**Product**
A four-axis palletizing robot arm, sold from a catalogue to small packing plants that still stack cartons and sacks by hand.

**Load and reach**
- 50 kg, gripper included, at 1,600 mm from the waist axis
- Load's centre up to 150 mm off the flange axis; cartons up to 600 × 400 mm
- Flange works from 300 to 1,100 mm above the floor, 1,200 mm out
- The load stays level throughout
- Waist turns at least 300° in all; the load turns half a turn either way

**Duty**
- Six picks a minute, two shifts a day
- Waist, shoulder and elbow each reach 100°/s
- Repeats within ±0.5 mm
- Holds its load when power fails, and keeps its position count over a weekend switched off

**Size and site**
- Under 200 kg, so that a small workshop crane can place it
- Floor space at most 650 × 550 mm, with connectors and hold-downs
- IP54: dust and splashes
- Sites have concrete floors that take M10 anchors

**Must mate with**
- Our cabinet: 400 V three-phase, with one motor output at 230 V; two cables with latched size 10B rectangular connectors
- Our grippers: ten M6 screws on a 122 mm circle, a 6 mm centre pin and a 6 mm clocking pin on that circle
- Gripper supply: air at 6 bar in a 6 mm hose, and an eight-core 24 V signal cable

**Business**
- 300 a year
- Middle of the market: cost matters, but not ahead of service life
- We build packing machinery, with a general machine shop and a jobbing foundry nearby
- No budget for permanent dies
- Our milling machine takes work up to about 750 mm long, and that only laid aslant; longer work goes on a large router

# The design

**What the load asks of each axis**

The payload weighs 490 N. Starts and stops may double that. With the load's centre 150 mm beyond a flange that sits 124 mm from the wrist pivot, the wrist must resist 2 × 490 × 0.274 = 269 N m, or about 280 N m with its own weight.

**Decisions**

1. **Keep the load level with rods, not with a fifth servo.** Two parallelograms tie the wrist to the turret: a rear rod from a fixed horn to a crank at the elbow, and an upper rod from the crank to the wrist. A servo at the wrist would do the same, but each kilogram there costs the shoulder about 13 N m. The rods also take the wrist's moment past the elbow drive.

2. **Two 700 mm links.** The shoulder lies 168 mm ahead of the waist axis. With the lower arm 60° forward and the forearm level, reach is 168 + 606 + 700 + 124 = 1,598 mm. At the 70° limit it is 1,650 mm.

3. **Drive the elbow at the elbow.** A motor at the shoulder with a push rod saves weight aloft but needs another link and its bearings. The elbow's motor and reducer weigh 8.2 kg. At 60° they cost the shoulder 8.2 × 9.81 × 0.606 = 49 N m, which its estimate below includes.

4. **No counterweight.** To cancel the payload's 641 N m at the shoulder from 400 mm behind it takes 163 kg, which breaks the mass limit.

5. **Servos with two-stage cycloidal reducers, whose main bearings are also the joints.** Continuous torque is the lesser of motor × ratio × 0.85 and the reducer's life rating.

| Axis | Motor, N m | Ratio | Continuous / peak, N m | Speed |
|---|---|---|---|---|
| Waist | 2.39 | 153 | 310 / 932 | 133°/s |
| Shoulder | 4.77 | 261 | 1,000 / 2,500 | 111°/s |
| Elbow | 2.39 | 217 | 412 / 1,030 | 127°/s |
| Flange | 0.48 | 81 | 33 / 99 | 444°/s |

   - Shoulder: payload 490.5 × 1.306 = 641 N m. With the arm's own weight I estimate just under 1,000.
   - Elbow: payload 490 × 0.7 = 343 N m; about 410 in all.
   - Flange: a 600 × 400 carton, 150 mm off centre, has about 3.3 kg m². At 33 N m it makes a half turn in 1.1 s.
   - Waist: the loaded arm at full reach and speed holds about 520 J, so some 190 kg m². Two 90° swings at 500 N m in a 10 s cycle average 280 N m rms.

6. **Waist motor beside the axis, cables through it.** A motor on the axis would push the cables outside, where 340° of turn would wrap them round the neck. A 17-tooth pinion drives a 66-tooth wheel, 83 mm off centre. Eleven lines pass up a tube of 34 mm bore. A loose coil in the base takes the twist.

7. **Stay clear of the linkage's dead centre.** The upper rod lines up with the wrist pivot when the forearm is 44° above level. The controller stops at 25°, where the rod's lever is still 77 mm and its force 280 / 0.077 = 3.6 kN. Lugs on the crank stop the forearm at 26° up and 101° down.

8. **Size the rods for a crash.** If the elbow drives onto a lug at peak torque, the rear rod holds the crank. Its shortest lever is 154.7 mm, so it carries 1,030 / 0.1547 = 6.7 kN, before any impact or payload; both must still be added for rods, pins and bearings. Each eye has a needle and ball bearing good for 14.8 kN static. The 15 mm pin in 42CrMo4 sees 6.7 kN × 16 mm / 331 mm³ = 324 MPa.

9. **Iron below, aluminium ahead.** The lower arm is a hollow ductile iron casting with 8 mm walls, chosen for stiffness: 2,500 N m gives only about 40 MPa at its first window. The forearm and wrist are A356. An iron forearm would weigh about 6 kg more and take the elbow past its rating.

10. **A stop for every main axis.**
    - Waist: a dog meets an S355 tongue at ±170.7°. The tongue bends to take the 520 J and is changed from outside.
    - Shoulder: two 30 mm polyurethane pads on a steel post.
    - Elbow: a 30 mm pin in a polyurethane sleeve.

11. **Keep the count with the power off.** Without a supply of their own, the four absolute encoders would lose their count at each switch-off. An AA lithium cell feeds them through a 100 mA fuse; it sits in a holder on a small board in the base. At 0.1 mA, its 2 Ah last 20,000 h. The hatch over it lies away from the 400 V wiring.

12. **Eight M10 anchors, two at each corner.** Two strap clamps would steady an idle robot, but each needs an M12 anchor, and the sites are only known to take M10. Run on the clamps alone it could tip. They would also stretch the floor space from 479 × 372 to 561 × 475 mm. So the crane holds the robot until all eight anchors are tight. They come in the box with their washers; the model shows only their holes.

**How the pieces are made**

- Base, turret, horn, arms, crank, rods and wrist: sand castings, since 300 a year doesn't pay for dies. They have 1.5° of draft and mostly 2 to 3 mm of stock on machined faces.
- The lower arm and forearm are over 800 mm long, so they go on the router, held by cast feet that are milled off last. The rods lie aslant on the mill.
- Motor plates, tool flange, pins and caps: turned bar.
- Pinions, centre gear and wheel: 16MnCr5, hobbed, case-hardened and ground. The 66-tooth wheel is a separate piece, so that the hob can run out beside the centre gear's own teeth.
- Covers, connector plate, gaskets and shims: laser-cut.
- Bought: servos with brakes, reducers, bearings, seals, connectors, cables, backup cell with holder and fuse, floor anchors.

**Order of assembly**

1. Press the cable tube into the base, screw on the stop tongue, then set the waist reducer and screw it from below.
2. Drop in the centre gear with its bearings and lower the turret over it.
3. Fit the shoulder reducer, its stop, motor plate and rear horn, then the waist motor, lower arm and shoulder motor.
4. Build the forearm on a bench and screw it to the lower arm. Add the stub shaft and crank.
5. Build the wrist on a bench and hang it on two trunnions. Shims under their flanges set the taper bearings from outside.
6. Fit the rods, pull the harness, fit board, cell, connector plate and covers.
7. Tighten all eight anchors before the crane lets go, then zero and test.

For service, each drive has grease plugs, each axis has a zero mark or pin hole, and the connector plate draws out on slack cable.

**Check against the brief**

- 50 kg at 1,600 mm: to be tested. By estimate, shoulder and elbow stand right at their continuous ratings. Their torques over a whole cycle must be worked out; if too high, these drives must grow. Beyond 1,600 mm the payload must be reduced until the torques are measured.
- Offset load: met on the rods, 3.6 kN on bearings of 14.8 kN. Not shown on the flange reducer, which takes 300 N m in tilting: to 981 N × 0.15 m = 147 N m comes a swing's sideways pull, and that sum needs the depth of gripper and carton.
- Heights at 1,200 mm out: met, from below 300 to 1,227 mm.
- Level load: met by the equal links, 700 mm long, on short arms in pairs of 246.6 and 240.5 mm.
- Turning: met, 340° at the waist for 300°, and ±360° at the flange for ±180°.
- 100°/s: the gearing allows it; the slowest axis, the shoulder, gives 111°/s at 4,850 rpm. With full load at full reach it is to be tested: 1,000 N m at 100°/s takes about 2.1 kW from a 1.5 kW motor for a moment. Its torque curve must show 4.5 N m at 4,350 rpm.
- Six picks a minute: to be tested.
- Two shifts a day: life not shown; it has to be calculated for reducers and bearings from the cycle's torques.
- ±0.5 mm: to be tested. Play in the waist's first gear pair gives about 0.12 mm at full reach. One arc minute lost in its reducer would be 0.47 mm, so the supplier must state that play.
- Holding on power loss: met. Brakes hold 8 × 261 = 2,088 N m at the shoulder and 694 at the elbow, against about 1,000 and 410.
- Position count: met, 20,000 h from the 2 Ah cell against some 60 h in a weekend.
- Mass: 168 kg estimated; to be weighed.
- Floor space: met, 479 × 372 mm with anchors and connector covers, which leaves 171 mm for longer plugs.
- M10 anchors: eight holes fit them; the pull on each is yet to be calculated.
- IP54: to be tested. Lip seals, O-rings and gaskets are in place.
- Cabinet, gripper, air and signals: met; two latched 10B connectors, 230 V for the flange motor alone, ten M6 on 122 mm, 6 mm centre and clocking holes, 6 mm hose, eight-core cable.
- Price level: not costed; drives and castings need quotes.

Of these trade-offs I accept only the elbow's range; the rest stay open:

- The waist and shoulder reducers must bear tilting moments of 2,500 and 2,700 N m, which is high for 210 mm cases. The supplier has to confirm both.
- The servos need short brakes and encoders, which their maker must confirm.
- The elbow can't use its whole range at every shoulder angle.
- The waist's brake alone needs about 39° to stop a full-speed swing. That is 1.1 m at the load, so before release the robot must get a fence outside the load's whole sweep, whose gate unlocks only when the arm stands still with its drives cut, and keeps them cut while it is open; this adds to the price and takes floor around the robot. This need is missed so far. With a 600 × 400 carton 150 mm off centre, the sweep reaches 1,650 + 150 + 361 = 2,161 mm from the waist axis. Still to be worked out are the fence's distance beyond that, guarded openings for cartons and pallets, and how the gate's lock joins the cabinet's stop circuit. The model has neither fence nor gate.
- If the elbow drives onto its lower lug with the lower arm 70° forward, about 1,000 N m twists the horn's joint. Friction holds about a third, so the horn may slip, damage its two locating pins and need resetting. The joint must get larger screws and pins, set wider apart.

design.py (build123d, millimetres) builds the pieces and their assembly, and ends with product, the parts list, where each made piece names the folder of its shop programs. Its other words: bodies: what moves as one, the first standing still; joins: how the copies of a body hold; joints: a tree, each at 0 in the pose drawn; flexible: thin and springy; stops: copies that meet at the end of a range; loops: pins that close a linkage; couples: gears, screws, belts and cables; cables: drawn only; order: each copy with the way it comes from, and how far; show: about six seconds of the product at work; stands: false if it is held, hung or bolted down; mounted: what a wall, door or bench holds; carries: the load of its use; yearly: how many are made in a year; spec: the ratings, loads, sizes and flows of such a product; drives: what moves each axis; tools: tool points with their payload. Part 1 of 5:

FILE: design.py
"""Four-axis palletizing robot, 50 kg at 1600 mm. The waist axis is z; the arm points to -x, its motors to -y."""

import functools
import math
from bisect import bisect
from itertools import accumulate
from types import SimpleNamespace as Sizes

from build123d import *


# ---- Axes and linkage
ARM = 700  # lower arm, forearm and both rods, between centres
SHOULDER_X, SHOULDER_Z = -168, 360
REAR_ARM = (230, 89)  # x, z from the shoulder to the rear horn's pin, and from the elbow to the crank's rear pin
FRONT_ARM = (-174, 166)  # x, z from the elbow to the crank's front pin, and from the wrist pivot to its horn's pin
TOOL_X, TOOL_Z = -124, -73  # from the wrist pivot to the middle of the flange's face
PAYLOAD = 50

# ---- Shop sizes
DRAFT = 1.5  # degrees
STOCK = 3  # on cast faces that are machined
BLEND = 2.5  # in cast corners; twice as much at heavy ones
LEAD = 0.8  # lead-in chamfer
PLAY = 0.04  # off the diameter of a spigot; half as much where a gear's mesh depends on it, or a bearing's ring floats
PRESS = 0.02  # on the diameter of a pressed seat
LUG_NECK, LUG_ROOT = (6, 5), 0.4  # clamping lugs on the partings of crank and rods: width and thickness of the neck, and what stays of it
FOOT = Sizes(wide=20, thick=14, long=22)  # heavy clamping feet at both ends of each arm, which are milled down to the same root
POINT = 140  # drills' point angle
PITCH = {3: 0.5, 4: 0.7, 5: 0.8, 6: 1, 8: 1.25, 10: 1.5, 12: 1.75}
CORE = {3: 2.5, 4: 3.3, 5: 4.2, 6: 5, 8: 6.8, 10: 8.5, 12: 10.2}
CLEAR = {3: 3.4, 4: 4.5, 5: 5.5, 6: 6.6, 8: 9, 10: 11, 12: 14}
CAP_HEAD = {3: (5.5, 2.5), 4: (7, 3), 5: (8.5, 4), 6: (10, 5), 8: (13, 6), 10: (16, 8)}  # ISO 4762: head, key. All are of class 12.9, and set with threadlocker
SPOT = {8: 15, 10: 18}  # spot faces under their heads
DOWEL, DOWEL_LENGTH, DOWEL_IN = 6, 16, 9  # the last is the depth of its holes in the castings
FLANGE_PIN_SHANK = 5  # the tool flange's pin stands in a through hole, so its head is wider than its shank, and can't drop out
CORD, GROOVE_DEEP, GROOVE_WIDE = 2, 1.6, 2.7  # O-rings and their grooves: a squeeze of 20%
SHIM, STUB_SHIM = 0.5, (8.1, 14)  # shims are chosen at assembly to set the taper bearings
SPRING_WASHER = {4: (4.1, 7.6, 0.9), 6: (6.1, 11.8, 1.6)}  # DIN 127 B
SEALING_RING = {3: (3.2, 6, 1), 4: (4.2, 8, 1)}  # copper, under the pinions' screws
PLUG_THREAD = {6: 5.5, 12: 10}  # the length of a taper screw plug

# ---- Bought bearings and seals: bore, outside, width
ROD_BEARING, ROD_INNER_WIDE = (15, 28, 18), 20  # NKIB 5902: needle rollers, and a row of balls that holds the rod sideways
GEAR_BEARING, GEAR_BALL = (50, 65, 7), 4  # 61810
TAPER_BEARING = (25, 47, 15)  # 32005
TAPER_CUP = 11.5
CIRCLIP = Sizes(thick=1.75, groove=49.5, groove_wide=1.85, band=4.4, lug=6.4, gap=7.3, hole=2.5)  # DIN 472, 47
WRIST_SEAL, SEAL_18, SEAL_30, SEAL_40 = (18, 30, 7), (18, 24, 3), (30, 47, 7), (40, 62, 7)

# ---- Bought two-stage cycloidal reducers. Heights run from the output face toward the input
RV_SEAL, RV_BEARING_WIDE, RV_CRANK_FOOT, RV_FLANGE = (10, 13.5), 7.5, 12, 21
RV_CRANKS, RV_POSTS = (90, 210, 330), (30, 150, 270)  # degrees
RV_THREAD, RV_CASE_THREAD = {5: 15, 8: 17, 10: 16}, 18
ARM_SPIGOT = (30, 6)  # diameter and length: it centres the shoulder's and the elbow's carrier in the lower arm
STOP_ANGLE, STOP_SCREW_SPREAD, STOP_DOWEL_SPREAD = 300, 15, 30  # where the shoulder's stop sits on its reducer's flange, under two screws and over two pin holes
STOP_DOWEL, STOP_DOWEL_IN = (8, 24), 10.5  # a round pin and a diamond pin, each shut in between its blind hole in the stop and the turret's face


def reducer(disc, case, face=6, spigot=None, **sizes):
    """disc: the thickness of each of the two; case: the diameters of its outside, and where each begins; face: the spur gears' width; spigot: on the carrier's face."""
    hold = RV_FLANGE + 2 * disc + 1.5
    top = hold + 11.5
    steps = [(d, start, end) for (d, start), end in zip(case, [*(start for _, start in case[1:]), top])]
    return Sizes(disc=disc, discs=(RV_FLANGE + 0.5, RV_FLANGE + disc + 1), bearings=(RV_SEAL[1], hold), hold=(hold, top - 2), gear=(top - 1, top - 1 + face), top=top, case=steps, spigot=spigot, **sizes)


# A case that seats on its flange has its O-ring round its spigot, at o_ring_z; one that seats on its end has it in that face
WAIST_RV = reducer(pins=64, pin_circle=156, pin=4, throw=0.8, disc=8, carrier=140, bearing=160, bore=44, cam=26, post=32, module=1.5, sun=45, spur=27, shift=0.3,
                   case=[(176, 10), (210, 18)], o_ring=168, o_ring_z=None, case_pcd=198, case_angles=[a for a in range(0, 360, 30) if a % 180], case_screw=8,
                   out_o_ring=88, out_pcd=116, out_spread=(-20, 0, 20), out_screw=10)
SHOULDER_RV = reducer(pins=52, pin_circle=158, pin=5, throw=1, disc=10, carrier=142, bearing=162, bore=22, cam=28, post=30, module=1, sun=12, spur=60, shift=0.4, face=10, spigot=ARM_SPIGOT,
                      case=[(172, 10), (210, 34), (172, 48)], o_ring=169, o_ring_z=51, case_pcd=192, case_angles=range(15, 360, 30), case_screw=10,
                      out_o_ring=36, out_pcd=104, out_spread=(-22, 0, 22), out_screw=10)
ELBOW_RV = reducer(pins=48, pin_circle=120, pin=4, throw=0.8, disc=8, carrier=106, bearing=124, bore=22, cam=24, post=25, module=1, sun=12, spur=54, shift=0.4, spigot=ARM_SPIGOT,
                   case=[(156, 10)], o_ring=127, o_ring_z=None, case_pcd=143, case_angles=range(0, 360, 30), case_screw=8,
                   out_o_ring=36, out_pcd=84, out_spread=(-22, 0, 22), out_screw=8)
WRIST_RV = reducer(pins=40, pin_circle=78, pin=3, throw=0.6, disc=8, carrier=70, bearing=82, bore=20, cam=15, post=15, module=1, sun=15, spur=30, shift=0.3,
                   case=[(95, 4), (114, 34), (92, 44)], o_ring=89, o_ring_z=47.5, case_pcd=105, case_angles=range(15, 360, 30), case_screw=5,
                   out_o_ring=34, out_pcd=52, out_spread=(-16, 16), out_screw=5)
BACKLASH, RUN = 0.1, 0.06  # of teeth; on the diameter of running fits inside bought units
SPIGOT_RELIEF = 0.5  # behind the spigot of a case that seats on its flange

# ---- Bought servo motors. Lengths run back from the flange's face
# Flanges and shafts have the stock sizes, and each air gap carries its rated torque at about 25 kPa; brake and encoder are drawn shorter than most
SHOULDER_SERVO = Sizes(flange=106, flange_thick=10, pilot=95, pilot_high=3, pcd=115, screw=6, body=84, corner=92, stack_end=71, body_end=104, shield_end=114, cap=66, end=136, cap_step=0, ears=20,
                       shaft=19, shaft_end=40, key=(6, 22), tip_screw=4, plugs=((0, 80, 18), (14, 124, 14)))
ARM_SERVO = Sizes(flange=76, flange_thick=9, pilot=70, pilot_high=3, pcd=90, screw=5, body=72, corner=79, stack_end=54, body_end=80, shield_end=89, cap=60, end=110, cap_step=0, ears=0,
                  shaft=19, shaft_end=35, key=(6, 22), tip_screw=4, plugs=((-2, 62, 18), (12, 99, 14)))
WAIST_SERVO = Sizes(**{**vars(ARM_SERVO), "body_end": 84, "shield_end": 93, "end": 112, "cap_step": 3, "plugs": ((-2, 62, 18), (12, 102, 14))})  # with a longer brake
WRIST_SERVO = Sizes(flange=55, flange_thick=6, pilot=40, pilot_high=2, pcd=63, screw=4, body=46, corner=49, stack_end=31, body_end=46, shield_end=52, cap=44, end=64, cap_step=0, ears=0,
                    shaft=9, shaft_end=20, key=(3, 10), tip_screw=3, plugs=((-6, 30, 10), (-6, 58.5, 12)))
KEY_FROM_END, CAP_EAR, CAP_SCREW = 6, 7, (2.5, 4.5, 1.7)  # a cap's screws: shank, head and its height
SOCKET_HIGH, PLUG_LONG = 7, 1.9  # a socket stands out so far; a plug is so many diameters long

# ---- Base
PLATE_HALF, PLATE_THICK = 168, 15
PAD_END, PAD_HALF, PAD_TOP, PAD_RAMP = 224, 44, 17, 176  # along and across the diagonal
PAD_HOLE_AT, PAD_HOLE_APART = 208, 56
BELL = [(148, 14), (137, 26), (129, 56), (124, 92), (122, 112)]  # radius, height
BELL_SHOULDER, NECK_D, NECK_FROM, NECK_TOP = (121, 125), 206, 150, 161
LUGS, LUG_WIDE, LUG_OUT, LUG_TOP = 12, 16, 120, 160
LUG_HOLE_PCD, LUG_HOLE = 226, (5, 8)
ZERO_NOTCH, WAIST_ZERO = (5, 6), 60  # a witness notch's width and length; the waist's stands over the lug's hole at this angle
BOX_FROM, BOX_END, BOX_HALF, BOX_TOP, BOX_SLOPE = 152, 236, 75, 130, 30
DUCT_HALF, DUCT_TOP, DUCT_BLEND = 66, 100, 10
BASE_ROOM = [(100, 30), (94, 112), (84, 122)]  # radius, height
TUNNEL_HALF, TUNNEL_Z = 44, (28, 82)
BOX_ROOM_X, BOX_ROOM_HALF, BOX_ROOM_Z = 184, 50, (24, 108)
WAIST_FACE, DECK_TOP, WAIST_SCREW_SEAT = 159, 165, 132
# The waist's stop: a dog on the ring under the turret runs in the base's track, and meets a steel tongue 0.7 degrees past the range.
# The tongue widens right behind the dog, so it yields at its root. It stays straight under the drive's peak torque, stops the loaded arm's 520 J in 9 degrees
# by bending some 20 degrees, at 40 kN, and holds on to 1200 J. It is then changed from outside
STOP_RING_D, STOP_RING_Z = 209, 163
TRACK, TRACK_FLOOR = (148, 190), 145  # inner and outer diameter
DOG_Z, DOG_HALF, TONGUE_HALF, DOG_CORNER = 147, 4.8, 4.5, 2  # the dog's lower end, half the angles that dog and tongue take up, and the dog's outer corners
TONGUE_WIDE, TONGUE_THICK, TONGUE_Y, TONGUE_SCREWS = 30, 15, (76, 94, 101, 134, 174), (150, 165)  # nose, neck, full width, root and end
STOP_BOSS_HALF, STOP_BOSS_END, STOP_BOSS_FACE, BENDING_ROOM, CHANNEL_MOUTH = 50, 181, TONGUE_Y[-1], 38, 3
DRAIN, DRAIN_D, DRAIN_PLUG, DRAIN_SUNK, DRAIN_RECESS = (18, 31, 132), 8, 12, (18, 12), (80, 7)  # the waist reducer's grease leaves through the deck
COVER_D, COVER_THICK, COVER_RECESS, COVER_PCD = 234, 2, 7, 220
GASKET = 1
PANEL_WIDE, PANEL_HIGH, PANEL_THICK, PANEL_Z = 130, 108, 4, 66
PANEL_SCREWS = [(y, z) for y in (-58, 58) for z in (-44, 0, 44)]
HAN_Y, HAN_HOLES, HAN_CUTOUT = 29, (32, 83), (36, 65)  # size 10B bulkhead housings
HAN_FLANGE, HAN_BODY, HAN_HIGH, HAN_HOOD = (43, 93, 4), (42, 72), 18, 34
# The encoders' backup board lies in a pocket of its own in the stop's boss, behind a hatch, away from the 400 V wiring
BOARD, BOARD_HOLES, BOARD_PLUG, BOARD_ASIDE, STANDOFF, STANDOFF_STUD = (42, 78, 1.6), 70, (-11, 18), 5, 10, 6
BOARD_POCKET, POCKET_CORNER, POCKET_FLOOR = (58, 86), 8, 142
HATCH, HATCH_Z, HATCH_PITCH = (86, 106), 67, (74, 70)
LEAD_HOLE, LEAD_HOLE_D, IN_LEAD_HOLE = (20, 67), 10, {"red rubber": (0, -1.8, 3), "black rubber": (0, 2.2, 2)}  # x, z; the place and diameter of its four-core lead and of the return
BOARD_CELL, HOLDER_PEGS, HOLDER_PEG_HOLE = (10, -26), [(-6, 2.75), (6, 49.23)], 2.64  # an AA holder's first pin, and its pegs from there
HOLDER_PINS, HOLDER, CELL = (0, 51.98), (17, 58, 12), (14.5, 50.5)  # along the holder; its width, length and height; the cell's diameter and length
LEG_D = 1  # of soldered legs and their holes
BOARD_PARTS = {"fuse": Sizes(at=(-10, -18), size=(8.5, 4, 8), legs=(-2.54, 2.54)), "plug": Sizes(at=(BOARD_PLUG[0] + 1, BOARD_PLUG[1]), size=(14, 6, 4.5), legs=(-5, -2.5, 0, 2.5, 5))}
TERMINAL, TERMINAL_THICK, TERMINAL_SLEEVE = {4: (4.3, 8.5, 7.8), 6: (6.4, 12, 11)}, 0.8, (4.9, 10.5)  # ring terminals: hole, ring, and where the sleeve begins
EARTH_BOSS, EARTH_BOSS_D = (BOX_ROOM_X + 3, 0, 95), 14
TUBE_OD, TUBE_ID, TUBE_Z, TUBE_FLANGE = 40, 34, (118, 266), (52, 4)

# The cables lie loose from the grommet on the turret, down the tube and through a coil, to a clip in the base: 0.9 m for 170 degrees of twist.
# From that clip they go the long way round to the tunnel, which lets the connector plate out by 100 mm
IN_TUBE = {"waist power": (11, 315, 7), "waist encoder": (11.5, 355, 5), "air": (11.5, 32, 6), "gripper signal": (11.5, 68, 5), "wrist encoder": (11.5, 102, 5), "wrist power": (11.5, 136, 5), "elbow power": (11, 177, 7),
           "shoulder power": (11, 227, 7), "shoulder encoder": (11.5, 272, 5), "elbow encoder": (2.5, 180, 5), "earth": (3.5, 0, 3)}  # radius, angle and diameter of each
COIL_D, COIL_LOW, COIL_TURN, COIL_PACKED = 150, 28, 520, 0.8
GROMMET_LONG, GROMMET_RIM, GROMMET_SQUEEZE, TUBE_LINER = 8, 2, 1.4, 31  # the squeeze is on the diameter of the one that seals
P_CLIP, P_CLIP_WIDE, P_CLIP_BAND, P_CLIP_LINER, CLIP_SPACER = {13: 15, 16: 16.5, 18: 17, 25: 21}, 15, 1, 1.8, (6.4, 12, 15)  # bundle: from its axis to the screw
BASE_CLIP, TUB_CLIP, DISH_CLIP = ((-45, -26), 30), ((-24, 43), 25), ((-7, 24), 207)  # a clip's screw, and the way from the bundle to it
WRIST_CLIPS = [((-63, 2), -50), ((-64, -40), 0), ((-152, -38), 90)]  # for the bundle, the gripper's socket and its air union
SERVICE_D, SERVICE_LONG = 13, 34  # that socket and union
# Braided sleeves with a wall of 0.8: bore 20.4 round the elbow's and the wrist's lines, which pack into 16.6, and 14.4 round the wrist's alone, which pack into 12.7
CONDUIT, MOTOR_SLEEVE = (22, 16), 11
IN_CONDUIT = {"elbow power": (4.9, 274), "elbow encoder": (6, 342), "gripper signal": (6, 33), "wrist encoder": (6, 84), "wrist power": (6, 135), "air": (5.5, 194)}  # radius and angle of each
IN_WRIST_CONDUIT = {"gripper signal": (4, 2), "wrist encoder": (4, 83), "wrist power": (4, 163), "air": (3.5, 263)}

# ---- Turret
SKIRT_D, SKIRT_Z, SKIRT_SEAT = 220, (176, 215), 220
DRUM_D, DRUM_TOP = 172, 281
CHAMBER_D, CHAMBER_TOP = 162, 250
TUB_X, TUB_Y, TUB_FLOOR = (-56, 42), (-27, 60), 270
COLLAR_D, COLLAR_TOP, TUB_DRAIN = 56, 275, 12  # the cables leave through a collar, and water through a notch in the far side
WALL_Y, WALL_TOP, WALL_END = -40, 324, 33
TURRET_BLEND = 2.5
NECK_GUSSET, CHEEK_TOP = [(-105, 234, 15), (-190, 280)], 325  # a gusset carries the hub from the skirt's edge, behind the shoulder's cables
HORN_PAD_X, HORN_PAD_Y, HORN_PAD_TOP = (-36, 30), 78, 327
HORN_PANEL, HORN_PANEL_AT, HORN_PANEL_Y = (58, 34, 5), (-3, 306), 62  # a sunk panel round the screws, in the pad's inner face
HORN_SCREWS, HORN_DOWELS = [(x, z) for x in (-24, -3, 18) for z in (297, 315)], [(-13.5, 306), (7.5, 306)]
SHELF_HALF, SHELF_TOP, SHELF_END, SHELF_NOSE = 41, 290, 124, (138, 270, 284)
# The shoulder's cables go from the tub through the solid neck to an oval mouth under the hub, so they never enter the lower arm's plane
CHEEK_MOUTH, CHEEK_MOUTH_WIDE, CHEEK_MOUTH_DEEP = [(-90, 263), (-90, 272)], 26, 24
CHEEK_HOLE, CHEEK_HOLE_D, CHEEK_HOLE_LONG, CHEEK_TURN, CHEEK_DIP = (-63, -14, 283), 20, 30, 15, 25  # it runs forward, turned to the near side and dipping
IN_CHEEK = {"shoulder power": (0, -3.5, 7), "shoulder encoder": (0, 4.5, 5)}  # the place and diameter of each cable in that hole
GEAR_MODULE, WHEEL_TEETH, WAIST_PINION_TEETH, WAIST_SHIFT = 2, 66, 17, 0.3
WAIST_MOTOR_X = GEAR_MODULE * (WHEEL_TEETH + WAIST_PINION_TEETH) / 2
PINION_POCKET_D, PINION_POCKET_FLOOR, PINION_BOSS_D = 44, 224, (52, 58)
CENTRE_GEAR_Z, CENTRE_SUN, CENTRE_NECK, CENTRE_WHEEL, CENTRE_LONG, CENTRE_FLOAT = 200, (8, 16), 59, (32, 46), 57, 0.3
WHEEL_SEAT, WHEEL_KEY = 55, (6, 12)
ZERO_LUG, ZERO_HOLES = (122, 19, 29), ((122, 14), (101, 7))  # radius to its eye, eye's radius, half its foot; radius and size of its holes
HUB_LUGS = [(99, 8, 30), (99, 188, 30)]  # radius, angle, diameter
FLARE_Y, FLANGE_ROOM = -19, 214  # behind its rim the hub widens to the reducer's flange
# The shoulder's stop: a steel post, screwed and dowelled to the reducer's flange, with a polyurethane pad on each side. A dog on the lower arm meets each 2 degrees past the range.
# A pad stops the loaded arm from top speed at full reach, and bears the drive's peak torque; its screw's head lies 20 mm under its face
STOP_FOOT, STOP_FOOT_HALF, STOP_FOOT_THICK = (87, 106), 36, 15  # radii, and half its angle
STOP_POST, STOP_POST_Y = (91, 116), (31, 87.5)  # radii; from where it overhangs the turret's cheek, and its end
POST_SEAT_D, POST_GAP = 240, 0.1  # the overhang stands just clear of a milled seat on the cheek, and bears on it when the front pad is struck
PAD_SIZE, PAD_THICK, PAD_Y, PAD_SEAT = (24, 46), 30, 64, 4
PAD_RADIUS, PAD_SPREAD = 103, 27  # the middle of a pad's face, and the angle of that face from the post's middle
SHOULDER_STOPS = (-32, 72)

# ---- Shoulder and elbow hubs, across the arm (y)
RIM_Y, WEB_BACK, PILOT_FLOOR_Y, JACKING_PCD = -42, -6, -60, 160
HUB_SCREWS, HUB_THREAD, FLARE_THREAD = range(0, 360, 30), (12, 14), (13.5, 16)  # the depths of thread and core hole
SHOULDER_HUB = Sizes(d=186, back=SPIGOT_RELIEF, plate=173, plate_y=(-32, -22), screw_pcd=156, o_ring=141, web=138, pad=128, motor_y=-69, hollow=100, plugs=(0, 90, 180), plug_pcd=117, jacking=(15, 45, 165),
                     output_y=WEB_BACK + SPIGOT_RELIEF + SHOULDER_RV.top, rv=SHOULDER_RV, servo=SHOULDER_SERVO)
ELBOW_HUB = Sizes(d=168, back=31, plate=157, plate_y=(-25, -15), screw_pcd=ELBOW_RV.case_pcd, o_ring=127, web=124, pad=112, motor_y=-64, hollow=74, plugs=(0, 180), plug_pcd=96, jacking=(),
                  output_y=WEB_BACK + ELBOW_RV.top, rv=ELBOW_RV, servo=ARM_SERVO)
PLATE_SPIGOT, PLATE_POCKET, PLATE_PLAY = 3, (20, 6, 3), 0.4  # the pockets between the screws open to the rim: width, corner and depth
CARRIER_SEAT, CARRIER_ROOM = 8, 1  # the recess in which a carrier lies on the lower arm, and its room on the diameter

# ---- Lower arm: up from the shoulder, half its width, and its far face, which steps in under the crank's tail
LOWER_Y, LOWER_MID, LOWER_WALL = (36, 92), 64, 8
LOWER_ROWS = [(30, 66, 91), (120, 64, 91), (360, 59, 89), (600, 55, 84), (675, 54, 84)]
LOWER_HUB_D, LOWER_HEAD_D = 176, 160
LOWER_DOG, LOWER_DOG_Y = [(70, 0), (116, 0, 3), (114, 18, 6), (66, 44)], (42, 86)  # along its face, which lies on a radius, and behind it
LOWER_DISH, LOWER_HEAD_DISH, DISH_FLOOR = 140, 124, 64
LOWER_WINDOWS, LOWER_WINDOW_D = (213, 502), 56
LOWER_BOSSES, LOWER_BOSS_D, LOWER_BOSS_Y = ((122, 10), (592, 14)), 30, 33  # where, and its hole
LOWER_INLET, LOWER_OUTLET = (66, 104, 40), (578, 28)  # the cables' slot: from, to, width; their hole: where, diameter
DISH_EARTH = (14, -16)

# ---- Forearm: out from the elbow, near side, far side, underside, top
FORE_ROWS = [(20, -40, 30, -74, 76), (50, -40, 30, -60, 81), (72, -40, 30, -36, 83), (90, -39, 30, -12, 84), (112, -36, 30, 2, 85), (145, -32, 30, 11, 85), (200, -30, 30, 16, 85),
             (330, -28, 28, 24, 85), (440, -27, 27, 31, 85), (500, -26, 26, 34, 84), (550, -26, 19, 31, 79), (595, -26, 15, 22, 67), (640, -27, 15, 6, 50), (675, -29, 15, -10, 32), (696, -30, 15, -19, 20)]
FORE_WALL, FORE_OUTLET_WALL = 9, 13  # the wall thickens inward along the cables' slot
FORE_WINDOWS = [(168, 48, 36), (439, 57, 24)]  # out, up, diameter
FORE_BOSSES, FORE_BOSS_D, FORE_BOSS_TOP = (105, 128, 488), 17, 91
FORE_INLET_ANGLE, FORE_INLET_D = 168, 18
# Toward the nose the far side steps in. The wrist's cables come out there through a slot, and a guide keeps them in that lane, clear of the wrist horn's leg.
# Their sleeve slides in the guide as the forearm falls, and the hollow takes the slack
FORE_OUTLET, FORE_OUTLET_WIDE = [(504, 58), (546, 52)], 21  # out, up
FORE_GUIDE, FORE_GUIDE_D, FORE_GUIDE_BOSS, FORE_GUIDE_Y = ((587, 59), 96), 18, 16, 16
# The forearm's stop is a pin in a thick sleeve. Folding, it meets the lower arm. Rising, it meets a lug on the crank, long before the upper rod's dead centre at 44 degrees;
# falling, a lug on the crank's tail, 8 degrees before the forearm would reach the wrist's motor
FORE_STOP, FORE_STOP_BOSS, STOP_PIN_D, STOP_PIN_Y, STOP_SLEEVE = (115, 153), 44, 30, (-21, 103), (29.6, 50, 60)  # radius and angle
FOLD_STOP, RISE_STOP, FALL_STOP = -73, 26, -101  # against the lower arm; against the level
CRANK_LUG_D, CRANK_LUG_HIGH, CRANK_TAIL = 32, 27, 50  # the tail's width at the hub
NOSE_D, NOSE_HALF, NOSE_SHOULDER, NOSE_BORE = 58, 36, 12, 41

# ---- Crank, horns and rods
EYE_D, EYE_THICK, PIN_D = 50, 22, 15
CRANK_Y = 114  # middle of the crank and of the rear horn's eye
CRANK_THICK, CRANK_BAR, CRANK_TOP_BAR = 18, 20, 24
CRANK_HUB_D, CRANK_HUB_HALF, CRANK_SHOULDER, CRANK_CAP_PCD, CRANK_CAP_HIGH = 74, 24, (0, 6), 60, 15
STUB_FLANGE, STUB_PILOT, STUB_PCD, STUB_NECK, STUB_WASHER = (64, 10), (ARM_SPIGOT[0], 12), 50, 36, (32, 4)
STUB_O_RING, STUB_O_RING_Z = 27, -8  # it keeps the elbow's grease in
ROD_EYE_D, ROD_EYE_WIDE, ROD_GAP = 47, 24, 2
ROD_DEEP, ROD_WIDE, ROD_WEB, ROD_FLANGE, ROD_RIB, ROD_POCKET_FROM, ROD_LUG_AT = 27, 20, 7, 5, 8, 32, 50
ROD_OFFSET = EYE_THICK / 2 + ROD_GAP + ROD_EYE_WIDE / 2  # from a horn's middle to its rod's
ROD_SEAT_DEEP, ROD_CAP_D, ROD_CAP_THICK, ROD_CAP_PCD, ROD_CAP_STEP, ROD_CAP_BOSS = 20, 45, 7, 37, (26, 1.5), (14, 3)
PIN_HEAD, PIN_SOCKET, PIN_THREAD_D, PIN_THREAD, PIN_RELIEF, PIN_WASHER = (18, 4), (8, 6, 9), 10, 20, (7.8, 3), (10.5, 21, 4)
HORN_FOOT, HORN_BEND = (-34, 92, 286, 377), (335, 383)  # x from, x to, bottom, top; heights between which it steps back
HORN_SEAT_Y = 103

# ---- Wrist, from its pivot
WRIST_FRONT, WRIST_HALF, WRIST_Z = -188, 58, (-15, 16)
EAR_D, EAR_Y, FORK_X, FORK_CORNER = 54, (38, 52), -48, 10
WRIST_CAP_THICK, WRIST_CAP_PCD, TRUNNION_D = 5, 40, SEAL_30[0]
WRIST_SEAT_D, WRIST_SEAT_Z, WRIST_PAD, WRIST_PAD_Z = 113, -19, 58, 23
WRIST_CHAMBER = (84, -4)  # diameter and roof
WRIST_HORN_Y, WRIST_HORN_THICK, WRIST_LEG = CRANK_Y - 2 * ROD_OFFSET, 16, 25
FLANGE_D, FLANGE_THICK, FLANGE_HUB, FLANGE_SEAT, FLANGE_PCD, FLANGE_HOLES = 136, 8, (80, 13), 10, 122, 10
FLANGE_POCKET = (11, 5.5)
FLANGE_DRAIN, FLANGE_RECESS = (0, -11), (29, 1.5)

# ---- Pinions, from the motor's flange face
SLEEVE_LEAD = 1.5  # it leads the seal's lip on
TOPPING = 0.15  # of the module, off the tips: it leaves the shifted teeth a land of 0.45 modules or more for their case
ARM_PINION = Sizes(servo=ARM_SERVO, sleeve=SEAL_30[0], sleeve_end=37.5, neck=10, teeth_z=(49, 60), module=ELBOW_RV.module, teeth=ELBOW_RV.sun, shift=ELBOW_RV.shift)  # the shoulder's too, on its longer shaft
WAIST_PINION = Sizes(servo=ARM_SERVO, sleeve=SEAL_40[0], sleeve_end=24, neck=30, teeth_z=(43, 59), module=GEAR_MODULE, teeth=WAIST_PINION_TEETH, shift=WAIST_SHIFT)
WRIST_PINION = Sizes(servo=WRIST_SERVO, sleeve=WRIST_SEAL[0], sleeve_end=22, neck=12, teeth_z=(30.5, 38), module=WRIST_RV.module, teeth=WRIST_RV.sun, shift=WRIST_RV.shift)


# ======== Features that the pieces share

UP, DOWN, NEAR, FAR, FRONT, REAR = (0, 0, 1), (0, 0, -1), (0, -1, 0), (0, 1, 0), (-1, 0, 0), (1, 0, 0)
ON_FLOOR = (Align.CENTER, Align.CENTER, Align.MIN)


def polar(radius, angle, x=0, y=0):
    return x + radius * math.cos(math.radians(angle)), y + radius * math.sin(math.radians(angle))


def ring(pcd, angles, x=0, y=0):
    return [polar(pcd / 2, a, x, y) for a in angles]


def spaced(count, first=0):
    return [first + 360 * k / count for k in range(count)]


def at_z(points, z):
    return [(x, y, z) for x, y in points]


def at_y(points, y):
    return [(x, y, z) for x, z in points]


def side(y, x=0, z=0):
    """A plane across the arm; a sketch on it is in x and z, and its normal points to the motors' side."""
    return Plane((x, y, z), x_dir=REAR, z_dir=NEAR)


def along_y(x=0, z=0):
    """A plane whose heights are y."""
    return Plane((x, 0, z), x_dir=REAR, z_dir=FAR)


def outline(corners):
    """A face through corners (x, y) or (x, y, radius)."""
    with BuildSketch() as sketch:
        Polygon(*[c[:2] for c in corners], align=None)
        for x, y, radius in [c for c in corners if len(c) > 2]:
            fillet(sketch.vertices().sort_by_distance((x, y, 0))[0], radius)
    face = sketch.sketch.face()
    return face if face.normal_at().Z > 0 else -face


def chamfered(profile):
    """The points of a profile (diameter, z), with a chamfer at each that has a third number."""
    points = []
    for k, (d, z, *size) in enumerate(profile):
        here = Vector(d / 2, z)
        for other in (profile[k - 1], profile[(k + 1) % len(profile)]) if size else ():
            p = here + (Vector(other[0] / 2, other[1]) - here).normalized() * size[0]
            points.append((round(2 * p.X, 4), round(p.Y, 4)))
        points += [] if size else [(d, z)]
    return points


def turned(profile, plane=Plane.XY):
    """A solid of revolution about the plane's normal."""
    section_plane = Plane(plane.origin, x_dir=plane.x_dir, z_dir=-plane.y_dir)
    with BuildPart() as solid:
        with BuildSketch(section_plane):
            Polygon(*[(d / 2, z) for d, z in chamfered(profile)], align=None)
        revolve(axis=Axis(plane.origin, plane.z_dir))
    return solid.part


def drafted(face, plane, above, below=0, edge=0):
    """An outline on a parting plane, drawn out to both sides with draft; edge rounds its far ends."""
    with BuildPart() as solid:
        for way, length in ((1, above), (-1, below)):
            if length:
                extrude(plane * (face if way > 0 else -face), length, taper=DRAFT)
        ends = [f for f in solid.faces().filter_by(plane) if abs(plane.to_local_coords(f.center()).Z) > 0.01]
        if edge:
            fillet([e for f in ends for e in f.edges()], edge)
    return solid.part


def boss(d, y0, y1, parting, x=0, z=0, edge=2):
    """A cast round boss across the arm, widest at the parting."""
    slope = 2 * math.tan(math.radians(DRAFT))
    widest = min(max(parting, y0), y1)
    heights = sorted({y0, widest, y1})
    with BuildPart() as solid:
        add(turned([(0, y0), *[(d - slope * abs(y - widest), y) for y in heights], (0, y1)], along_y(x, z)))
        if edge:
            fillet([e for e in solid.edges().filter_by(GeomType.CIRCLE) if abs(e.center().Y - widest) > 0.01], edge)
    return solid.part


def lug_places(parting, *places):
    """Frames for clamping lugs on a link's parting, each given as (x, z, the way it points)."""
    return [Pos(x, parting, z) * Rot(0, -angle, 0) for x, z, angle in places]


def lug_roots(frames):
    """What stays where the lugs are sawn off"""
    wide, thick = LUG_NECK
    with BuildPart(mode=Mode.PRIVATE) as root:
        add(drafted(outline([(-3, -wide / 2), (2, -wide / 2), (2, wide / 2), (-3, wide / 2)]), side(0), thick / 2, thick / 2))
        split(bisect_by=Plane.YZ.offset(LUG_ROOT), keep=Keep.BOTTOM)
    return [frame * root.part for frame in frames]


def clamping_foot(parting, x, z, d, angle):
    """A clamping foot on an arm's round end of diameter d."""
    half = FOOT.wide / 2
    shape = drafted(outline([(-4, -half), (FOOT.long, -half, 4), (FOOT.long, half, 4), (-4, half)]), side(0), FOOT.thick / 2, FOOT.thick / 2)
    return lug_places(parting, (*polar(d / 2, angle, x, z), angle))[0] * shape


def foot_roots(parting, places):
    return [clamping_foot(parting, x, z, d, angle) & rod_between(*[(x, parting + y, z) for y in (-FOOT.thick, FOOT.thick)], d + 2 * LUG_ROOT) for x, z, d, angle in places]


def holes(kind, points, way, d, depth, through=False, lead=0, above=0):
    """A group of like holes. kind: drilled, tapped, reamed, spot (flat floor) or seat (a bore); above clears the stock over the mouth."""
    return Sizes(kind=kind, points=points, way=way, d=d, depth=depth, through=through, lead=lead, above=above)


def drilled(points, way, d, depth, through=True, above=0):
    return holes("drilled", points, way, d, depth, through, above=above)


def tapped(points, way, d, depth, through=False):
    """through: True, or the depth to which the core hole runs on."""
    return holes("tapped", points, way, d, depth, through)


def reamed(points, way, d, depth, through=False):
    return holes("reamed", points, way, d, depth, through, lead=0.4)


def spot(points, way, d, above):
    return holes("spot", points, way, d, 0, above=above)


def seat(point, way, d, depth, lead=LEAD, through=False):
    return holes("seat", [point], way, d, depth, through, lead)


def drill_depth(h):
    """How deep the drill of a hole goes at its full diameter."""
    if h.through is True:
        return h.depth + 1
    return h.through or h.depth + {"tapped": 2 * PITCH.get(h.d, 0), "reamed": 1}.get(h.kind, 0)


def drill_size(h):
    return CORE[h.d] if h.kind == "tapped" else h.d - 0.2 if h.kind == "reamed" else h.d


def cut(*groups):
    """Takes groups of holes out of the part being built."""
    tools = []
    for h in groups:
        mouth = [(0, -h.above), (h.d + 2 * h.lead, -h.above), *[(h.d + 2 * h.lead, 0)] * bool(h.above and h.lead), *[(h.d, h.lead)] * bool(h.lead)]
        if h.through is True or h.kind in ("spot", "seat"):
            floor = [(h.d, h.depth), (0, h.depth)]
        else:
            small, deep = drill_size(h), drill_depth(h)
            floor = [(h.d, h.depth), *[(small, h.depth), (small, deep)] * (deep > h.depth), (0, deep + small / 2 / math.tan(math.radians(POINT / 2)))]
        tool = turned(mouth + floor)
        tools += [Plane(p, z_dir=h.way) * tool for p in h.points]
    add(tools, mode=Mode.SUBTRACT)


def block(x, y, z):
    """A box between two values each of x, y and z."""
    return Solid.make_box(x[1] - x[0], y[1] - y[0], z[1] - z[0], Plane((x[0], y[0], z[0])))


def gear_face(module, teeth, shift=0):
    """An involute spur gear's outline, 20 degrees, with a tooth on +x."""
    pressure = math.radians(20)
    pitch = module * teeth / 2
    base, tip, root = pitch * math.cos(pressure), pitch + module * (1 + shift), pitch - module * (1.25 - shift)
    thick = (math.pi * module / 2 + 2 * shift * module * math.tan(pressure) - BACKLASH) / (2 * pitch) + math.tan(pressure) - pressure

    def point(radius, tooth, hand):
        roll = math.acos(min(base / radius, 1))
        return polar(radius, 360 * tooth / teeth + hand * math.degrees(thick - math.tan(roll) + roll))

    start = max(base, root)
    flank, edges = (start, (2 * start + tip) / 3, (start + 2 * tip) / 3, tip), []
    for k in range(teeth):
        edges += [Edge.make_spline([Vector(point(r, k, hand)) for r in flank]) for hand in (-1, 1)]
        edges += [Edge.make_line(point(root, k, hand), point(start, k, hand)) for hand in (-1, 1) if start > root]
        edges += [Edge.make_three_point_arc(point(tip, k, -1), polar(tip, 360 * k / teeth), point(tip, k, 1)), Edge.make_line(point(root, k, 1), point(root, k + 1, -1))]
    face = Face(Wire(edges))
    return face if face.normal_at().Z > 0 else -face


def section(x, y0, y1, z0, z1, n, mid):
    """A link's outline across X: y0 to y1 wide at the parting height mid, z0 to z1 high."""
    y, half, edges = (y0 + y1) / 2, (y1 - y0) / 2, []
    for high in (z1 - mid, z0 - mid):
        lean = 2 * math.tan(math.radians(DRAFT)) * abs(high)
        turns = [k * math.pi / 400 for k in range(401)]
        rise = [abs(math.sin(t)) ** (2 / n) if 0 < k < 400 else 0 for k, t in enumerate(turns)]
        fine = [Vector(x, y + (half - lean * r) * math.copysign(abs(math.cos(t)) ** (2 / n), math.cos(t)), mid + high * r) for t, r in zip(turns, rise)]
        run = [0, *accumulate((b - a).length for a, b in zip(fine, fine[1:]))]
        spots = [(bisect(run, s := run[-1] * k / 16) - 1, s) for k in range(1, 16)]
        points = [fine[0], *(fine[i] + (fine[i + 1] - fine[i]) * ((s - run[i]) / (run[i + 1] - run[i])) for i, s in spots), fine[-1]]
        ways = [Vector(0, -lean, way * high).normalized() * (run[-1] / 16) for way in (1, -1)]
        edges.append(Edge.make_spline(points, ways, parameters=list(range(17)), scale=False))
    return Wire(edges)


def even(rows, count):
    """Rows at even steps, on curves that pass through the given ones and never overshoot them."""
    steps = [math.hypot(b[0] - a[0], max(abs(v - u) for u, v in zip(a[1:], b[1:]))) for a, b in zip(rows, rows[1:])]
    rates = [[(v - u) / h for u, v in zip(a, b)] for a, b, h in zip(rows, rows[1:], steps)]
    slopes = [rates[0], *([2 * p * q / (p + q) if p * q > 0 else 0 for p, q in zip(a, b)] for a, b in zip(rates, rates[1:])), rates[-1]]
    out = []
    for i in range(count):
        s, k = i * sum(steps) / (count - 1), 0
        while k < len(steps) - 1 and s > steps[k]:
            s, k = s - steps[k], k + 1
        t, h = s / steps[k], steps[k]
        out.append([(1 + 2 * t) * (1 - t) ** 2 * a + t * (1 - t) ** 2 * h * p + t * t * (3 - 2 * t) * b + t * t * (t - 1) * h * q for a, b, p, q in zip(rows[k], rows[k + 1], slopes[k], slopes[k + 1])])
    return out


def link_body(rows, n, mid, plane, count, walls):
    """A smooth solid along the plane's X through rows (x, y0, y1, z0, z1); with a wall at each row, the room inside it."""
    near = [(rows[max(k - 1, 0)], rows[min(k + 1, len(rows) - 1)]) for k in range(len(rows))]
    rows = [(r[0], *(r[i] + wall * math.hypot(1, (b[i] - a[i]) / (b[0] - a[0])) * (1 if i % 2 else -1) for i in range(1, 5))) for r, (a, b), wall in zip(rows, near, walls)]
    return Solid.make_loft([plane * section(*r, n, mid) for r in even(rows, count)])


def rod_between(start, end, d):
    way = Vector(end) - Vector(start)
    return Solid.make_cylinder(d / 2, way.length, Plane(start, z_dir=way))


def output_screws(rv, x=0, y=0):
    return ring(rv.out_pcd, [post + a for post in RV_POSTS for a in rv.out_spread], x, y)


def output_dowel(rv, x=0, y=0):
    return ring(rv.out_pcd, RV_CRANKS[:1], x, y)


def motor_screws(servo, x=0, y=0):
    return ring(servo.pcd, spaced(4, 45), x, y)


# ======== Castings. Each has its outside as cast, its cores, and the faces and holes that are machined

def diagonal(along, across, corner):
    return polar(across, corner + 90, *polar(along, corner))


CORNERS = spaced(4, 45)
COVER_SCREWS = ring(COVER_PCD, spaced(6, 30))
BOARD_SCREWS = [(0, hand * BOARD_HOLES / 2) for hand in (-1, 1)]
HATCH_SCREWS = [(a * HATCH_PITCH[0] / 2, b * HATCH_PITCH[1] / 2) for a in (-1, 1) for b in (-1, 1)]
LUG_ANGLES = [a for a in spaced(LUGS) if a != 90]  # the stop's boss stands in for one
TUBE_SEAT_Z, DRAIN_MOUTH = WAIST_FACE - DRAIN_RECESS[1], (DRAIN[0], STOP_BOSS_FACE - DRAIN_SUNK[1], DRAIN[2])
BASE_HOLES = {
    "anchor": drilled(at_z([diagonal(PAD_HOLE_AT, s * PAD_HOLE_APART / 2, c) for c in CORNERS for s in (-1, 1)], 0), UP, CLEAR[10], PAD_TOP),
    "floor dowel": drilled(at_z([diagonal(PAD_HOLE_AT, 0, c) for c in CORNERS], 0), UP, 8, PAD_TOP),
    "cover recess": seat((0, 0, 0), UP, COVER_D + 2, COVER_RECESS),
    "cover screw": tapped(at_z(COVER_SCREWS, COVER_RECESS), UP, 5, 10),
    "carrier screw head": spot(at_z(output_screws(WAIST_RV), WAIST_SCREW_SEAT), UP, SPOT[WAIST_RV.out_screw], 12),
    "carrier screw": drilled(at_z(output_screws(WAIST_RV), WAIST_FACE), DOWN, CLEAR[WAIST_RV.out_screw], WAIST_FACE - WAIST_SCREW_SEAT),
    "carrier seat": seat((0, 0, DECK_TOP), DOWN, WAIST_RV.carrier, DECK_TOP - WAIST_FACE),
    "grease recess": seat((0, 0, WAIST_FACE), DOWN, *DRAIN_RECESS, lead=0.5),
    "tube": seat((0, 0, TUBE_SEAT_Z), DOWN, TUBE_OD, TUBE_SEAT_Z - BASE_ROOM[-1][1], through=True),
    "grease way": drilled([(*DRAIN[:2], TUBE_SEAT_Z)], DOWN, DRAIN_D, TUBE_SEAT_Z - DRAIN[2], through=False),
    "drain's mouth": spot([DRAIN_MOUTH], NEAR, *DRAIN_SUNK),
    "drain": holes("tapped", [DRAIN_MOUTH], NEAR, DRAIN_PLUG, 13, through=DRAIN_MOUTH[1] - DRAIN[1] + 3),
    "tongue screw": tapped([(0, y, TRACK_FLOOR) for y in TONGUE_SCREWS], DOWN, 8, 17),
    "lug hole": drilled(at_z(ring(LUG_HOLE_PCD, LUG_ANGLES), LUG_TOP), DOWN, *LUG_HOLE, through=False),
    "clip screw": tapped([(*BASE_CLIP[0], BASE_ROOM[-1][1])], UP, 6, 12),
    "carrier dowel": reamed(at_z(output_dowel(WAIST_RV), WAIST_FACE), DOWN, DOWEL, DOWEL_IN),
    "panel screw": tapped([(BOX_END, y, PANEL_Z + z) for y, z in PANEL_SCREWS], FRONT, 5, 11),
    "earth face": spot([EARTH_BOSS], FRONT, EARTH_BOSS_D + 2, STOCK),
    "earth screw": tapped([EARTH_BOSS], FRONT, 6, 11),
    "hatch screw": tapped([(x, STOP_BOSS_FACE, HATCH_Z + z) for x, z in HATCH_SCREWS], NEAR, 5, 11),
    "standoff": tapped([(-BOARD_ASIDE, POCKET_FLOOR, HATCH_Z + z) for _, z in BOARD_SCREWS], NEAR, 3, STANDOFF_STUD + 2),
    "backup lead": drilled(at_y([LEAD_HOLE], POCKET_FLOOR), NEAR, LEAD_HOLE_D, POCKET_FLOOR - BASE_ROOM[2][0]),
}

@functools.cache
def base_outside():
    shoulder = PLATE_HALF * math.sqrt(2) - PAD_HALF
    plate = [(*diagonal(a, s * PAD_HALF, c), r) for c in CORNERS for a, s, r in ((shoulder, -1, 30), (PAD_END, -1, 8), (PAD_END, 1, 8), (shoulder, 1, 30))]
    floor = Plane.XY.offset(-STOCK)
    with BuildPart() as base:
        add(drafted(outline(plate), floor, STOCK + PLATE_THICK, edge=3))
        with BuildPart() as bell:
            with BuildSketch(Plane.XZ):
                with BuildLine():
                    Spline(*BELL)
                    Polyline(BELL[-1], BELL_SHOULDER, (NECK_D / 2 + 0.5, NECK_FROM), (NECK_D / 2, DECK_TOP + STOCK), (0, DECK_TOP + STOCK), (0, BELL[0][1]), BELL[0])
                make_face()
            revolve(axis=Axis.Z)
        add(drafted(outline([(60, -DUCT_HALF), (BOX_FROM + 40, -DUCT_HALF), (BOX_FROM + 40, DUCT_HALF), (60, DUCT_HALF)]), floor, STOCK + DUCT_TOP, edge=22))
        fillet(base.edges(Select.NEW), DUCT_BLEND)
        with BuildPart(mode=Mode.PRIVATE) as box:
            add(drafted(outline([(BOX_FROM, -BOX_HALF - 2), (BOX_END + 5, -BOX_HALF - 2), (BOX_END + 5, BOX_HALF + 2), (BOX_FROM, BOX_HALF + 2)]), floor, STOCK + BOX_TOP))
            chamfer(box.faces().sort_by(Axis.Z)[-1].edges().sort_by(Axis.X)[0], BOX_SLOPE)
            fillet([e for e in box.edges() if 0 < e.center().Z], 9)
        add(box.part)
        fillet(base.edges(Select.NEW), 2 * BLEND)
        lug = drafted(outline([(90, -LUG_WIDE / 2 - 1), (LUG_OUT + 1, -LUG_WIDE / 2 - 1, 3), (LUG_OUT + 1, LUG_WIDE / 2 + 1, 3), (90, LUG_WIDE / 2 + 1)]), Plane.XY.offset(BELL[-1][1]), LUG_TOP - BELL[-1][1], edge=2)
        add([Rot(0, 0, angle) * lug for angle in LUG_ANGLES])
        fillet(base.edges(Select.NEW), BLEND)
        with BuildPart(mode=Mode.PRIVATE) as pad:  # a raised pad, with a ramp up to the bell
            add(drafted(outline([(110, -PAD_HALF + 4), (PAD_END - 4, -PAD_HALF + 4, 5), (PAD_END - 4, PAD_HALF - 4, 5), (110, PAD_HALF - 4)]), Plane.XY.offset(PLATE_THICK - 1), 30))
            with BuildSketch(Plane.XZ):
                Polygon((100, 0), (PAD_END, 0), (PAD_END, PAD_TOP + 2), (PAD_RAMP, PAD_TOP + 2), (100, 29), align=None)
            extrude(amount=PAD_HALF, both=True, mode=Mode.INTERSECT)
        with PolarLocations(0, len(CORNERS), CORNERS[0]):
            add(pad.part)
        fillet(base.edges(Select.NEW), BLEND)
        add(drafted(outline([(-STOP_BOSS_HALF, 80), (STOP_BOSS_HALF, 80), (STOP_BOSS_HALF, STOP_BOSS_END, 8), (-STOP_BOSS_HALF, STOP_BOSS_END, 8)]), floor, STOCK + LUG_TOP, edge=2))
        x, y = polar(LUG_OUT - 2, 90 - 360 / LUGS)  # a web joins the boss to the lugs beside it
        add(drafted(outline([(x - 2 * LUG_WIDE, 80), (x, y), (0, y + x), (-x, y), (2 * LUG_WIDE - x, 80)]), Plane.XY.offset(BELL[-1][1]), LUG_TOP - BELL[-1][1] - 2))
    return base.part


@functools.cache
def base_room():
    """The hollow under the bell, the tunnel and the connector box."""
    with BuildPart() as room:
        with BuildSketch(Plane.XZ):
            add(outline([(0, -STOCK), (BASE_ROOM[0][0], -STOCK), *[(r, z, 8) for r, z in BASE_ROOM], (0, BASE_ROOM[-1][1])]))
        revolve(axis=Axis.Z)
        with BuildSketch(Plane.YZ.offset(40)):
            with Locations((0, sum(TUNNEL_Z) / 2)):
                RectangleRounded(2 * TUNNEL_HALF, TUNNEL_Z[1] - TUNNEL_Z[0], 14)
        extrude(amount=BOX_ROOM_X - 30)
        with BuildSketch(Plane.YZ.offset(BOX_ROOM_X)):
            with Locations((0, sum(BOX_ROOM_Z) / 2)):
                RectangleRounded(2 * BOX_ROOM_HALF, BOX_ROOM_Z[1] - BOX_ROOM_Z[0], 10)
        extrude(amount=BOX_END + 6 - BOX_ROOM_X)
        add(rod_between((BOX_ROOM_X, *EARTH_BOSS[1:]), (EARTH_BOSS[0] + 2, *EARTH_BOSS[1:]), EARTH_BOSS_D), mode=Mode.SUBTRACT)
    return room.part


@functools.cache
def make_base():
    with BuildPart() as base:
        add(base_outside())
        add(base_room(), mode=Mode.SUBTRACT)
        split(bisect_by=Plane.XY)
        split(bisect_by=Plane.XY.offset(DECK_TOP), keep=Keep.BOTTOM)
        split(bisect_by=Plane.YZ.offset(BOX_END), keep=Keep.BOTTOM)
        with PolarLocations(0, len(CORNERS), CORNERS[0]):
            add(block((PAD_RAMP, PAD_END), (-PAD_HALF, PAD_HALF), (PAD_TOP, PAD_TOP + 2 * STOCK)), mode=Mode.SUBTRACT)
        add(turned([(TRACK[0], TRACK_FLOOR), (TRACK[1], TRACK_FLOOR), (TRACK[1], NECK_TOP), (NECK_D + 4, NECK_TOP), (NECK_D + 4, DECK_TOP), (TRACK[0], DECK_TOP)]), mode=Mode.SUBTRACT)
        add(block((-STOP_BOSS_HALF - 1, STOP_BOSS_HALF + 1), (STOP_BOSS_FACE, STOP_BOSS_END), (0, LUG_TOP)), mode=Mode.SUBTRACT)
        with BuildSketch(side(STOP_BOSS_FACE, 0, HATCH_Z)):
            RectangleRounded(*BOARD_POCKET, POCKET_CORNER)
        extrude(amount=STOP_BOSS_FACE - POCKET_FLOOR, mode=Mode.SUBTRACT)
        with BuildSketch(Plane.XY.offset(TRACK_FLOOR)) as channel:  # the tongue's channel, and the room in which it bends
            with Locations((0, TONGUE_Y[3])):
                RectangleRounded(2 * BENDING_ROOM, TONGUE_Y[3] - TONGUE_Y[0] + 2, 10, align=(Align.CENTER, Align.MAX))
                Rectangle(TONGUE_WIDE + 0.1, STOP_BOSS_END - TONGUE_Y[3], align=(Align.CENTER, Align.MIN))
            fillet(channel.vertices().sort_by_distance((0, TONGUE_Y[3], 0))[:2], CHANNEL_MOUTH)
        extrude(amount=DECK_TOP - TRACK_FLOOR, mode=Mode.SUBTRACT)
        cut(*BASE_HOLES.values())
    return base.part


def hub_holes(hub, x=0, z=0):
    """The seats of a shoulder or elbow hub: motor plate in front, reducer behind. The web between them centres the plate, and is bored with the reducer's seat."""
    screws, web = at_y(ring(hub.screw_pcd, HUB_SCREWS, x, z), hub.plate_y[1]), WEB_BACK - hub.plate_y[1]
    return {
        "plate seat": seat((x, RIM_Y, z), FAR, hub.plate, hub.plate_y[1] - RIM_Y),
        "case seat": seat((x, hub.back, z), NEAR, hub.rv.case[-1][0], hub.back - WEB_BACK),
        "web": seat((x, WEB_BACK, z), NEAR, hub.web, web, lead=0, through=True),
        "hub screw": drilled(screws, FAR, CLEAR[8], web) if hub is ELBOW_HUB else tapped(screws, FAR, 8, *HUB_THREAD),
    }


def hub_room(hub, x=0, z=0):
    front, back, web = hub.plate - 2 * STOCK, hub.rv.case[-1][0] - 2 * STOCK, hub.web - 2 * STOCK
    y = (RIM_Y - STOCK, hub.plate_y[1] - STOCK, WEB_BACK + STOCK, hub.back + STOCK)
    return turned([(0, y[0]), (front, y[0]), (front, y[1], 2), (web, y[1]), (web, y[2]), (back, y[2], 2), (back, y[3]), (0, y[3])], along_y(x, z))


SHOULDER = (SHOULDER_X, SHOULDER_Z)
CASE_TOP, CHEEK_BACK = WAIST_FACE + WAIST_RV.top, STOP_POST_Y[0] - POST_GAP
WAIST_SEAL_Z = CHAMBER_TOP + GEAR_BEARING[2] + CENTRE_FLOAT
WAIST_PILOT_FLOOR = SHELF_TOP - ARM_SERVO.pilot_high - 1
TURRET_PLUGS = [(-38, 12), (24, 44)]
GROMMET_Z = COLLAR_TOP - GROMMET_LONG
CHEEK_WAY = Plane(CHEEK_HOLE, x_dir=(*polar(1, CHEEK_TURN - 90), 0), z_dir=Plane(Rot(0, 0, CHEEK_TURN) * Rot(0, -CHEEK_DIP, 0)).x_dir * -1)
TURRET_HOLES = {
    **hub_holes(SHOULDER_HUB, *SHOULDER),
    "skirt": seat((0, 0, SKIRT_Z[0]), UP, WAIST_RV.case[1][0], CASE_TOP - SKIRT_Z[0]),
    "gear bearing": seat((0, 0, CHAMBER_TOP), UP, GEAR_BEARING[1] + PLAY / 2, WAIST_SEAL_Z - CHAMBER_TOP, lead=0.5),
    "tube seal": seat((0, 0, WAIST_SEAL_Z), UP, SEAL_40[1], SEAL_40[2] + 1, lead=0),
    "tube": seat((0, 0, WAIST_SEAL_Z + SEAL_40[2] + 1), UP, TUBE_OD + 2, GROMMET_Z - WAIST_SEAL_Z - SEAL_40[2] - 1, lead=0),
    "grommet": seat((0, 0, GROMMET_Z), UP, TUBE_ID, GROMMET_LONG, lead=0, through=True),
    "zero notch": seat((*polar(SKIRT_D / 2 + 0.5, WAIST_ZERO), SKIRT_Z[0]), UP, *ZERO_NOTCH, lead=0),
    "waist screw head": spot(at_z(ring(WAIST_RV.case_pcd, WAIST_RV.case_angles), SKIRT_SEAT), DOWN, SPOT[8], 8),
    "waist screw": drilled(at_z(ring(WAIST_RV.case_pcd, WAIST_RV.case_angles), CASE_TOP), UP, CLEAR[8], SKIRT_SEAT - CASE_TOP),
    "motor pilot": seat((WAIST_MOTOR_X, 0, SHELF_TOP), DOWN, ARM_SERVO.pilot, SHELF_TOP - WAIST_PILOT_FLOOR, lead=0.5),
    "pinion seal": seat((WAIST_MOTOR_X, 0, WAIST_PILOT_FLOOR), DOWN, SEAL_40[1], SEAL_40[2] + 1),
    "pinion pocket": seat((WAIST_MOTOR_X, 0, WAIST_PILOT_FLOOR - SEAL_40[2] - 1), DOWN, PINION_POCKET_D, WAIST_PILOT_FLOOR - SEAL_40[2] - 1 - PINION_POCKET_FLOOR, lead=0),
    "motor screw": tapped(at_z(motor_screws(ARM_SERVO, WAIST_MOTOR_X), SHELF_TOP), DOWN, ARM_SERVO.screw, 13),
    "grease plug": tapped(at_z(TURRET_PLUGS, TUB_FLOOR), DOWN, 6, 10, through=TUB_FLOOR - CHAMBER_TOP + 1),
    "clip screw": tapped([(*TUB_CLIP[0], TUB_FLOOR)], DOWN, 6, 11),
    "horn screw": tapped(at_y(HORN_SCREWS, HORN_PAD_Y), NEAR, 8, HORN_PAD_Y - HORN_PANEL_Y, through=True),
    "horn dowel": reamed(at_y(HORN_DOWELS, HORN_PAD_Y), NEAR, DOWEL, DOWEL_IN),
    "flange room": spot([(SHOULDER_X, SHOULDER_HUB.back, SHOULDER_Z)], NEAR, FLANGE_ROOM, CHEEK_BACK + STOCK),
    "post's seat": spot([(SHOULDER_X, CHEEK_BACK, SHOULDER_Z)], NEAR, POST_SEAT_D, STOCK + 1),
    "case screw": tapped(at_y(ring(SHOULDER_RV.case_pcd, SHOULDER_RV.case_angles, *SHOULDER), SHOULDER_HUB.back), NEAR, SHOULDER_RV.case_screw, *FLARE_THREAD),
    "grommet's face": spot([CHEEK_HOLE], tuple(CHEEK_WAY.z_dir), CHEEK_HOLE_D + 2 * GROMMET_RIM + 1, 16),
    "cable": drilled([CHEEK_HOLE], tuple(CHEEK_WAY.z_dir), CHEEK_HOLE_D, CHEEK_HOLE_LONG, through=False),
    "zeroing hole": reamed([(SHOULDER_X, FLARE_Y, SHOULDER_Z + ZERO_HOLES[0][0])], FAR, ZERO_HOLES[0][1], -FLARE_Y, through=True),  # a stepped pin goes through it into the lower arm's boss
    "lug hole": drilled([(SHOULDER_X, FLARE_Y, SHOULDER_Z + ZERO_HOLES[1][0])], FAR, ZERO_HOLES[1][1], 10, through=False),
}


@functools.cache
def turret_outside():
    parting, drum = side(0), DRUM_D / 2
    neck = [(-104, 212), *NECK_GUSSET, (-110, 395), (-84, 372)]
    near_wall = [*neck, (-40, WALL_TOP, 8), (WALL_END, WALL_TOP, 10), (WALL_END, 250), (-50, 212)]
    shelf = [(30, 246), (96, 256, 12), (108, SHELF_NOSE[1] - 4, 12), (SHELF_NOSE[0], SHELF_NOSE[1], 4), (SHELF_NOSE[0], SHELF_NOSE[2], 4), (SHELF_END, SHELF_TOP + STOCK, 5), (30, SHELF_TOP + STOCK)]
    horn_pad = [(HORN_PAD_X[0] + 10, 250), (HORN_PAD_X[1] - 6, 250), (HORN_PAD_X[1] + 2, DRUM_TOP), (HORN_PAD_X[1] + 2, HORN_PAD_TOP + 2, 6), (HORN_PAD_X[0] - 2, HORN_PAD_TOP + 2, 6), (HORN_PAD_X[0] - 2, DRUM_TOP)]
    eye, radius, foot = ZERO_LUG
    with BuildPart() as turret:
        with BuildSketch(Plane.XZ):
            add(outline([(0, SKIRT_Z[0] - STOCK - 3), (SKIRT_D / 2, SKIRT_Z[0] - STOCK), (SKIRT_D / 2, SKIRT_Z[1] + 4, 4), (drum, SKIRT_SEAT + 4, 3), (drum, DRUM_TOP - 1, 5), (0, DRUM_TOP + 8)]))
        revolve(axis=Axis.Z)
        add(boss(SHOULDER_HUB.d + 2, RIM_Y - STOCK, 0, 0, *SHOULDER, edge=0))
        add(drafted(outline(near_wall), parting, -WALL_Y, edge=3))
        fillet([e for e in turret.edges(Select.NEW) if e.center().X > -drum and DRUM_TOP < e.center().Z < DRUM_TOP + 20 and e.center().Y < WALL_Y / 2], TURRET_BLEND)
        add(drafted(outline([neck[0], (-106, 290), (-82, CHEEK_TOP), (-54, CHEEK_TOP), (-54, 212)]), parting, 0, CHEEK_BACK + STOCK, edge=3))
        add(drafted(outline(shelf), parting, SHELF_HALF, SHELF_HALF, edge=3))
        fillet([e for e in turret.edges(Select.NEW) if e.center().X > 60], TURRET_BLEND)
        add(turned([(0, SKIRT_Z[1] - 2), (PINION_BOSS_D[0], SKIRT_Z[1] - 2), (PINION_BOSS_D[1], DRUM_TOP), (0, DRUM_TOP)], Plane((WAIST_MOTOR_X, 0, 0), x_dir=FRONT)))
        add(drafted(outline(horn_pad), parting, 0, HORN_PAD_Y + STOCK))
        add(drafted(outline([(-foot, 80), (foot, 80), (radius * 0.8, eye + radius, 14), (-radius * 0.8, eye + radius, 14)]), side(0, *SHOULDER), -FLARE_Y, edge=2))
        fillet(turret.edges(Select.NEW), TURRET_BLEND)
        add(boss(SHOULDER_RV.case[1][0], FLARE_Y + 0.5, SHOULDER_HUB.back + STOCK, 0, *SHOULDER, edge=2))
        for lug_radius, angle, d in HUB_LUGS:
            add(boss(d, FLARE_Y - 6, 0, 0, *polar(lug_radius, angle, *SHOULDER)))
    return turret.part
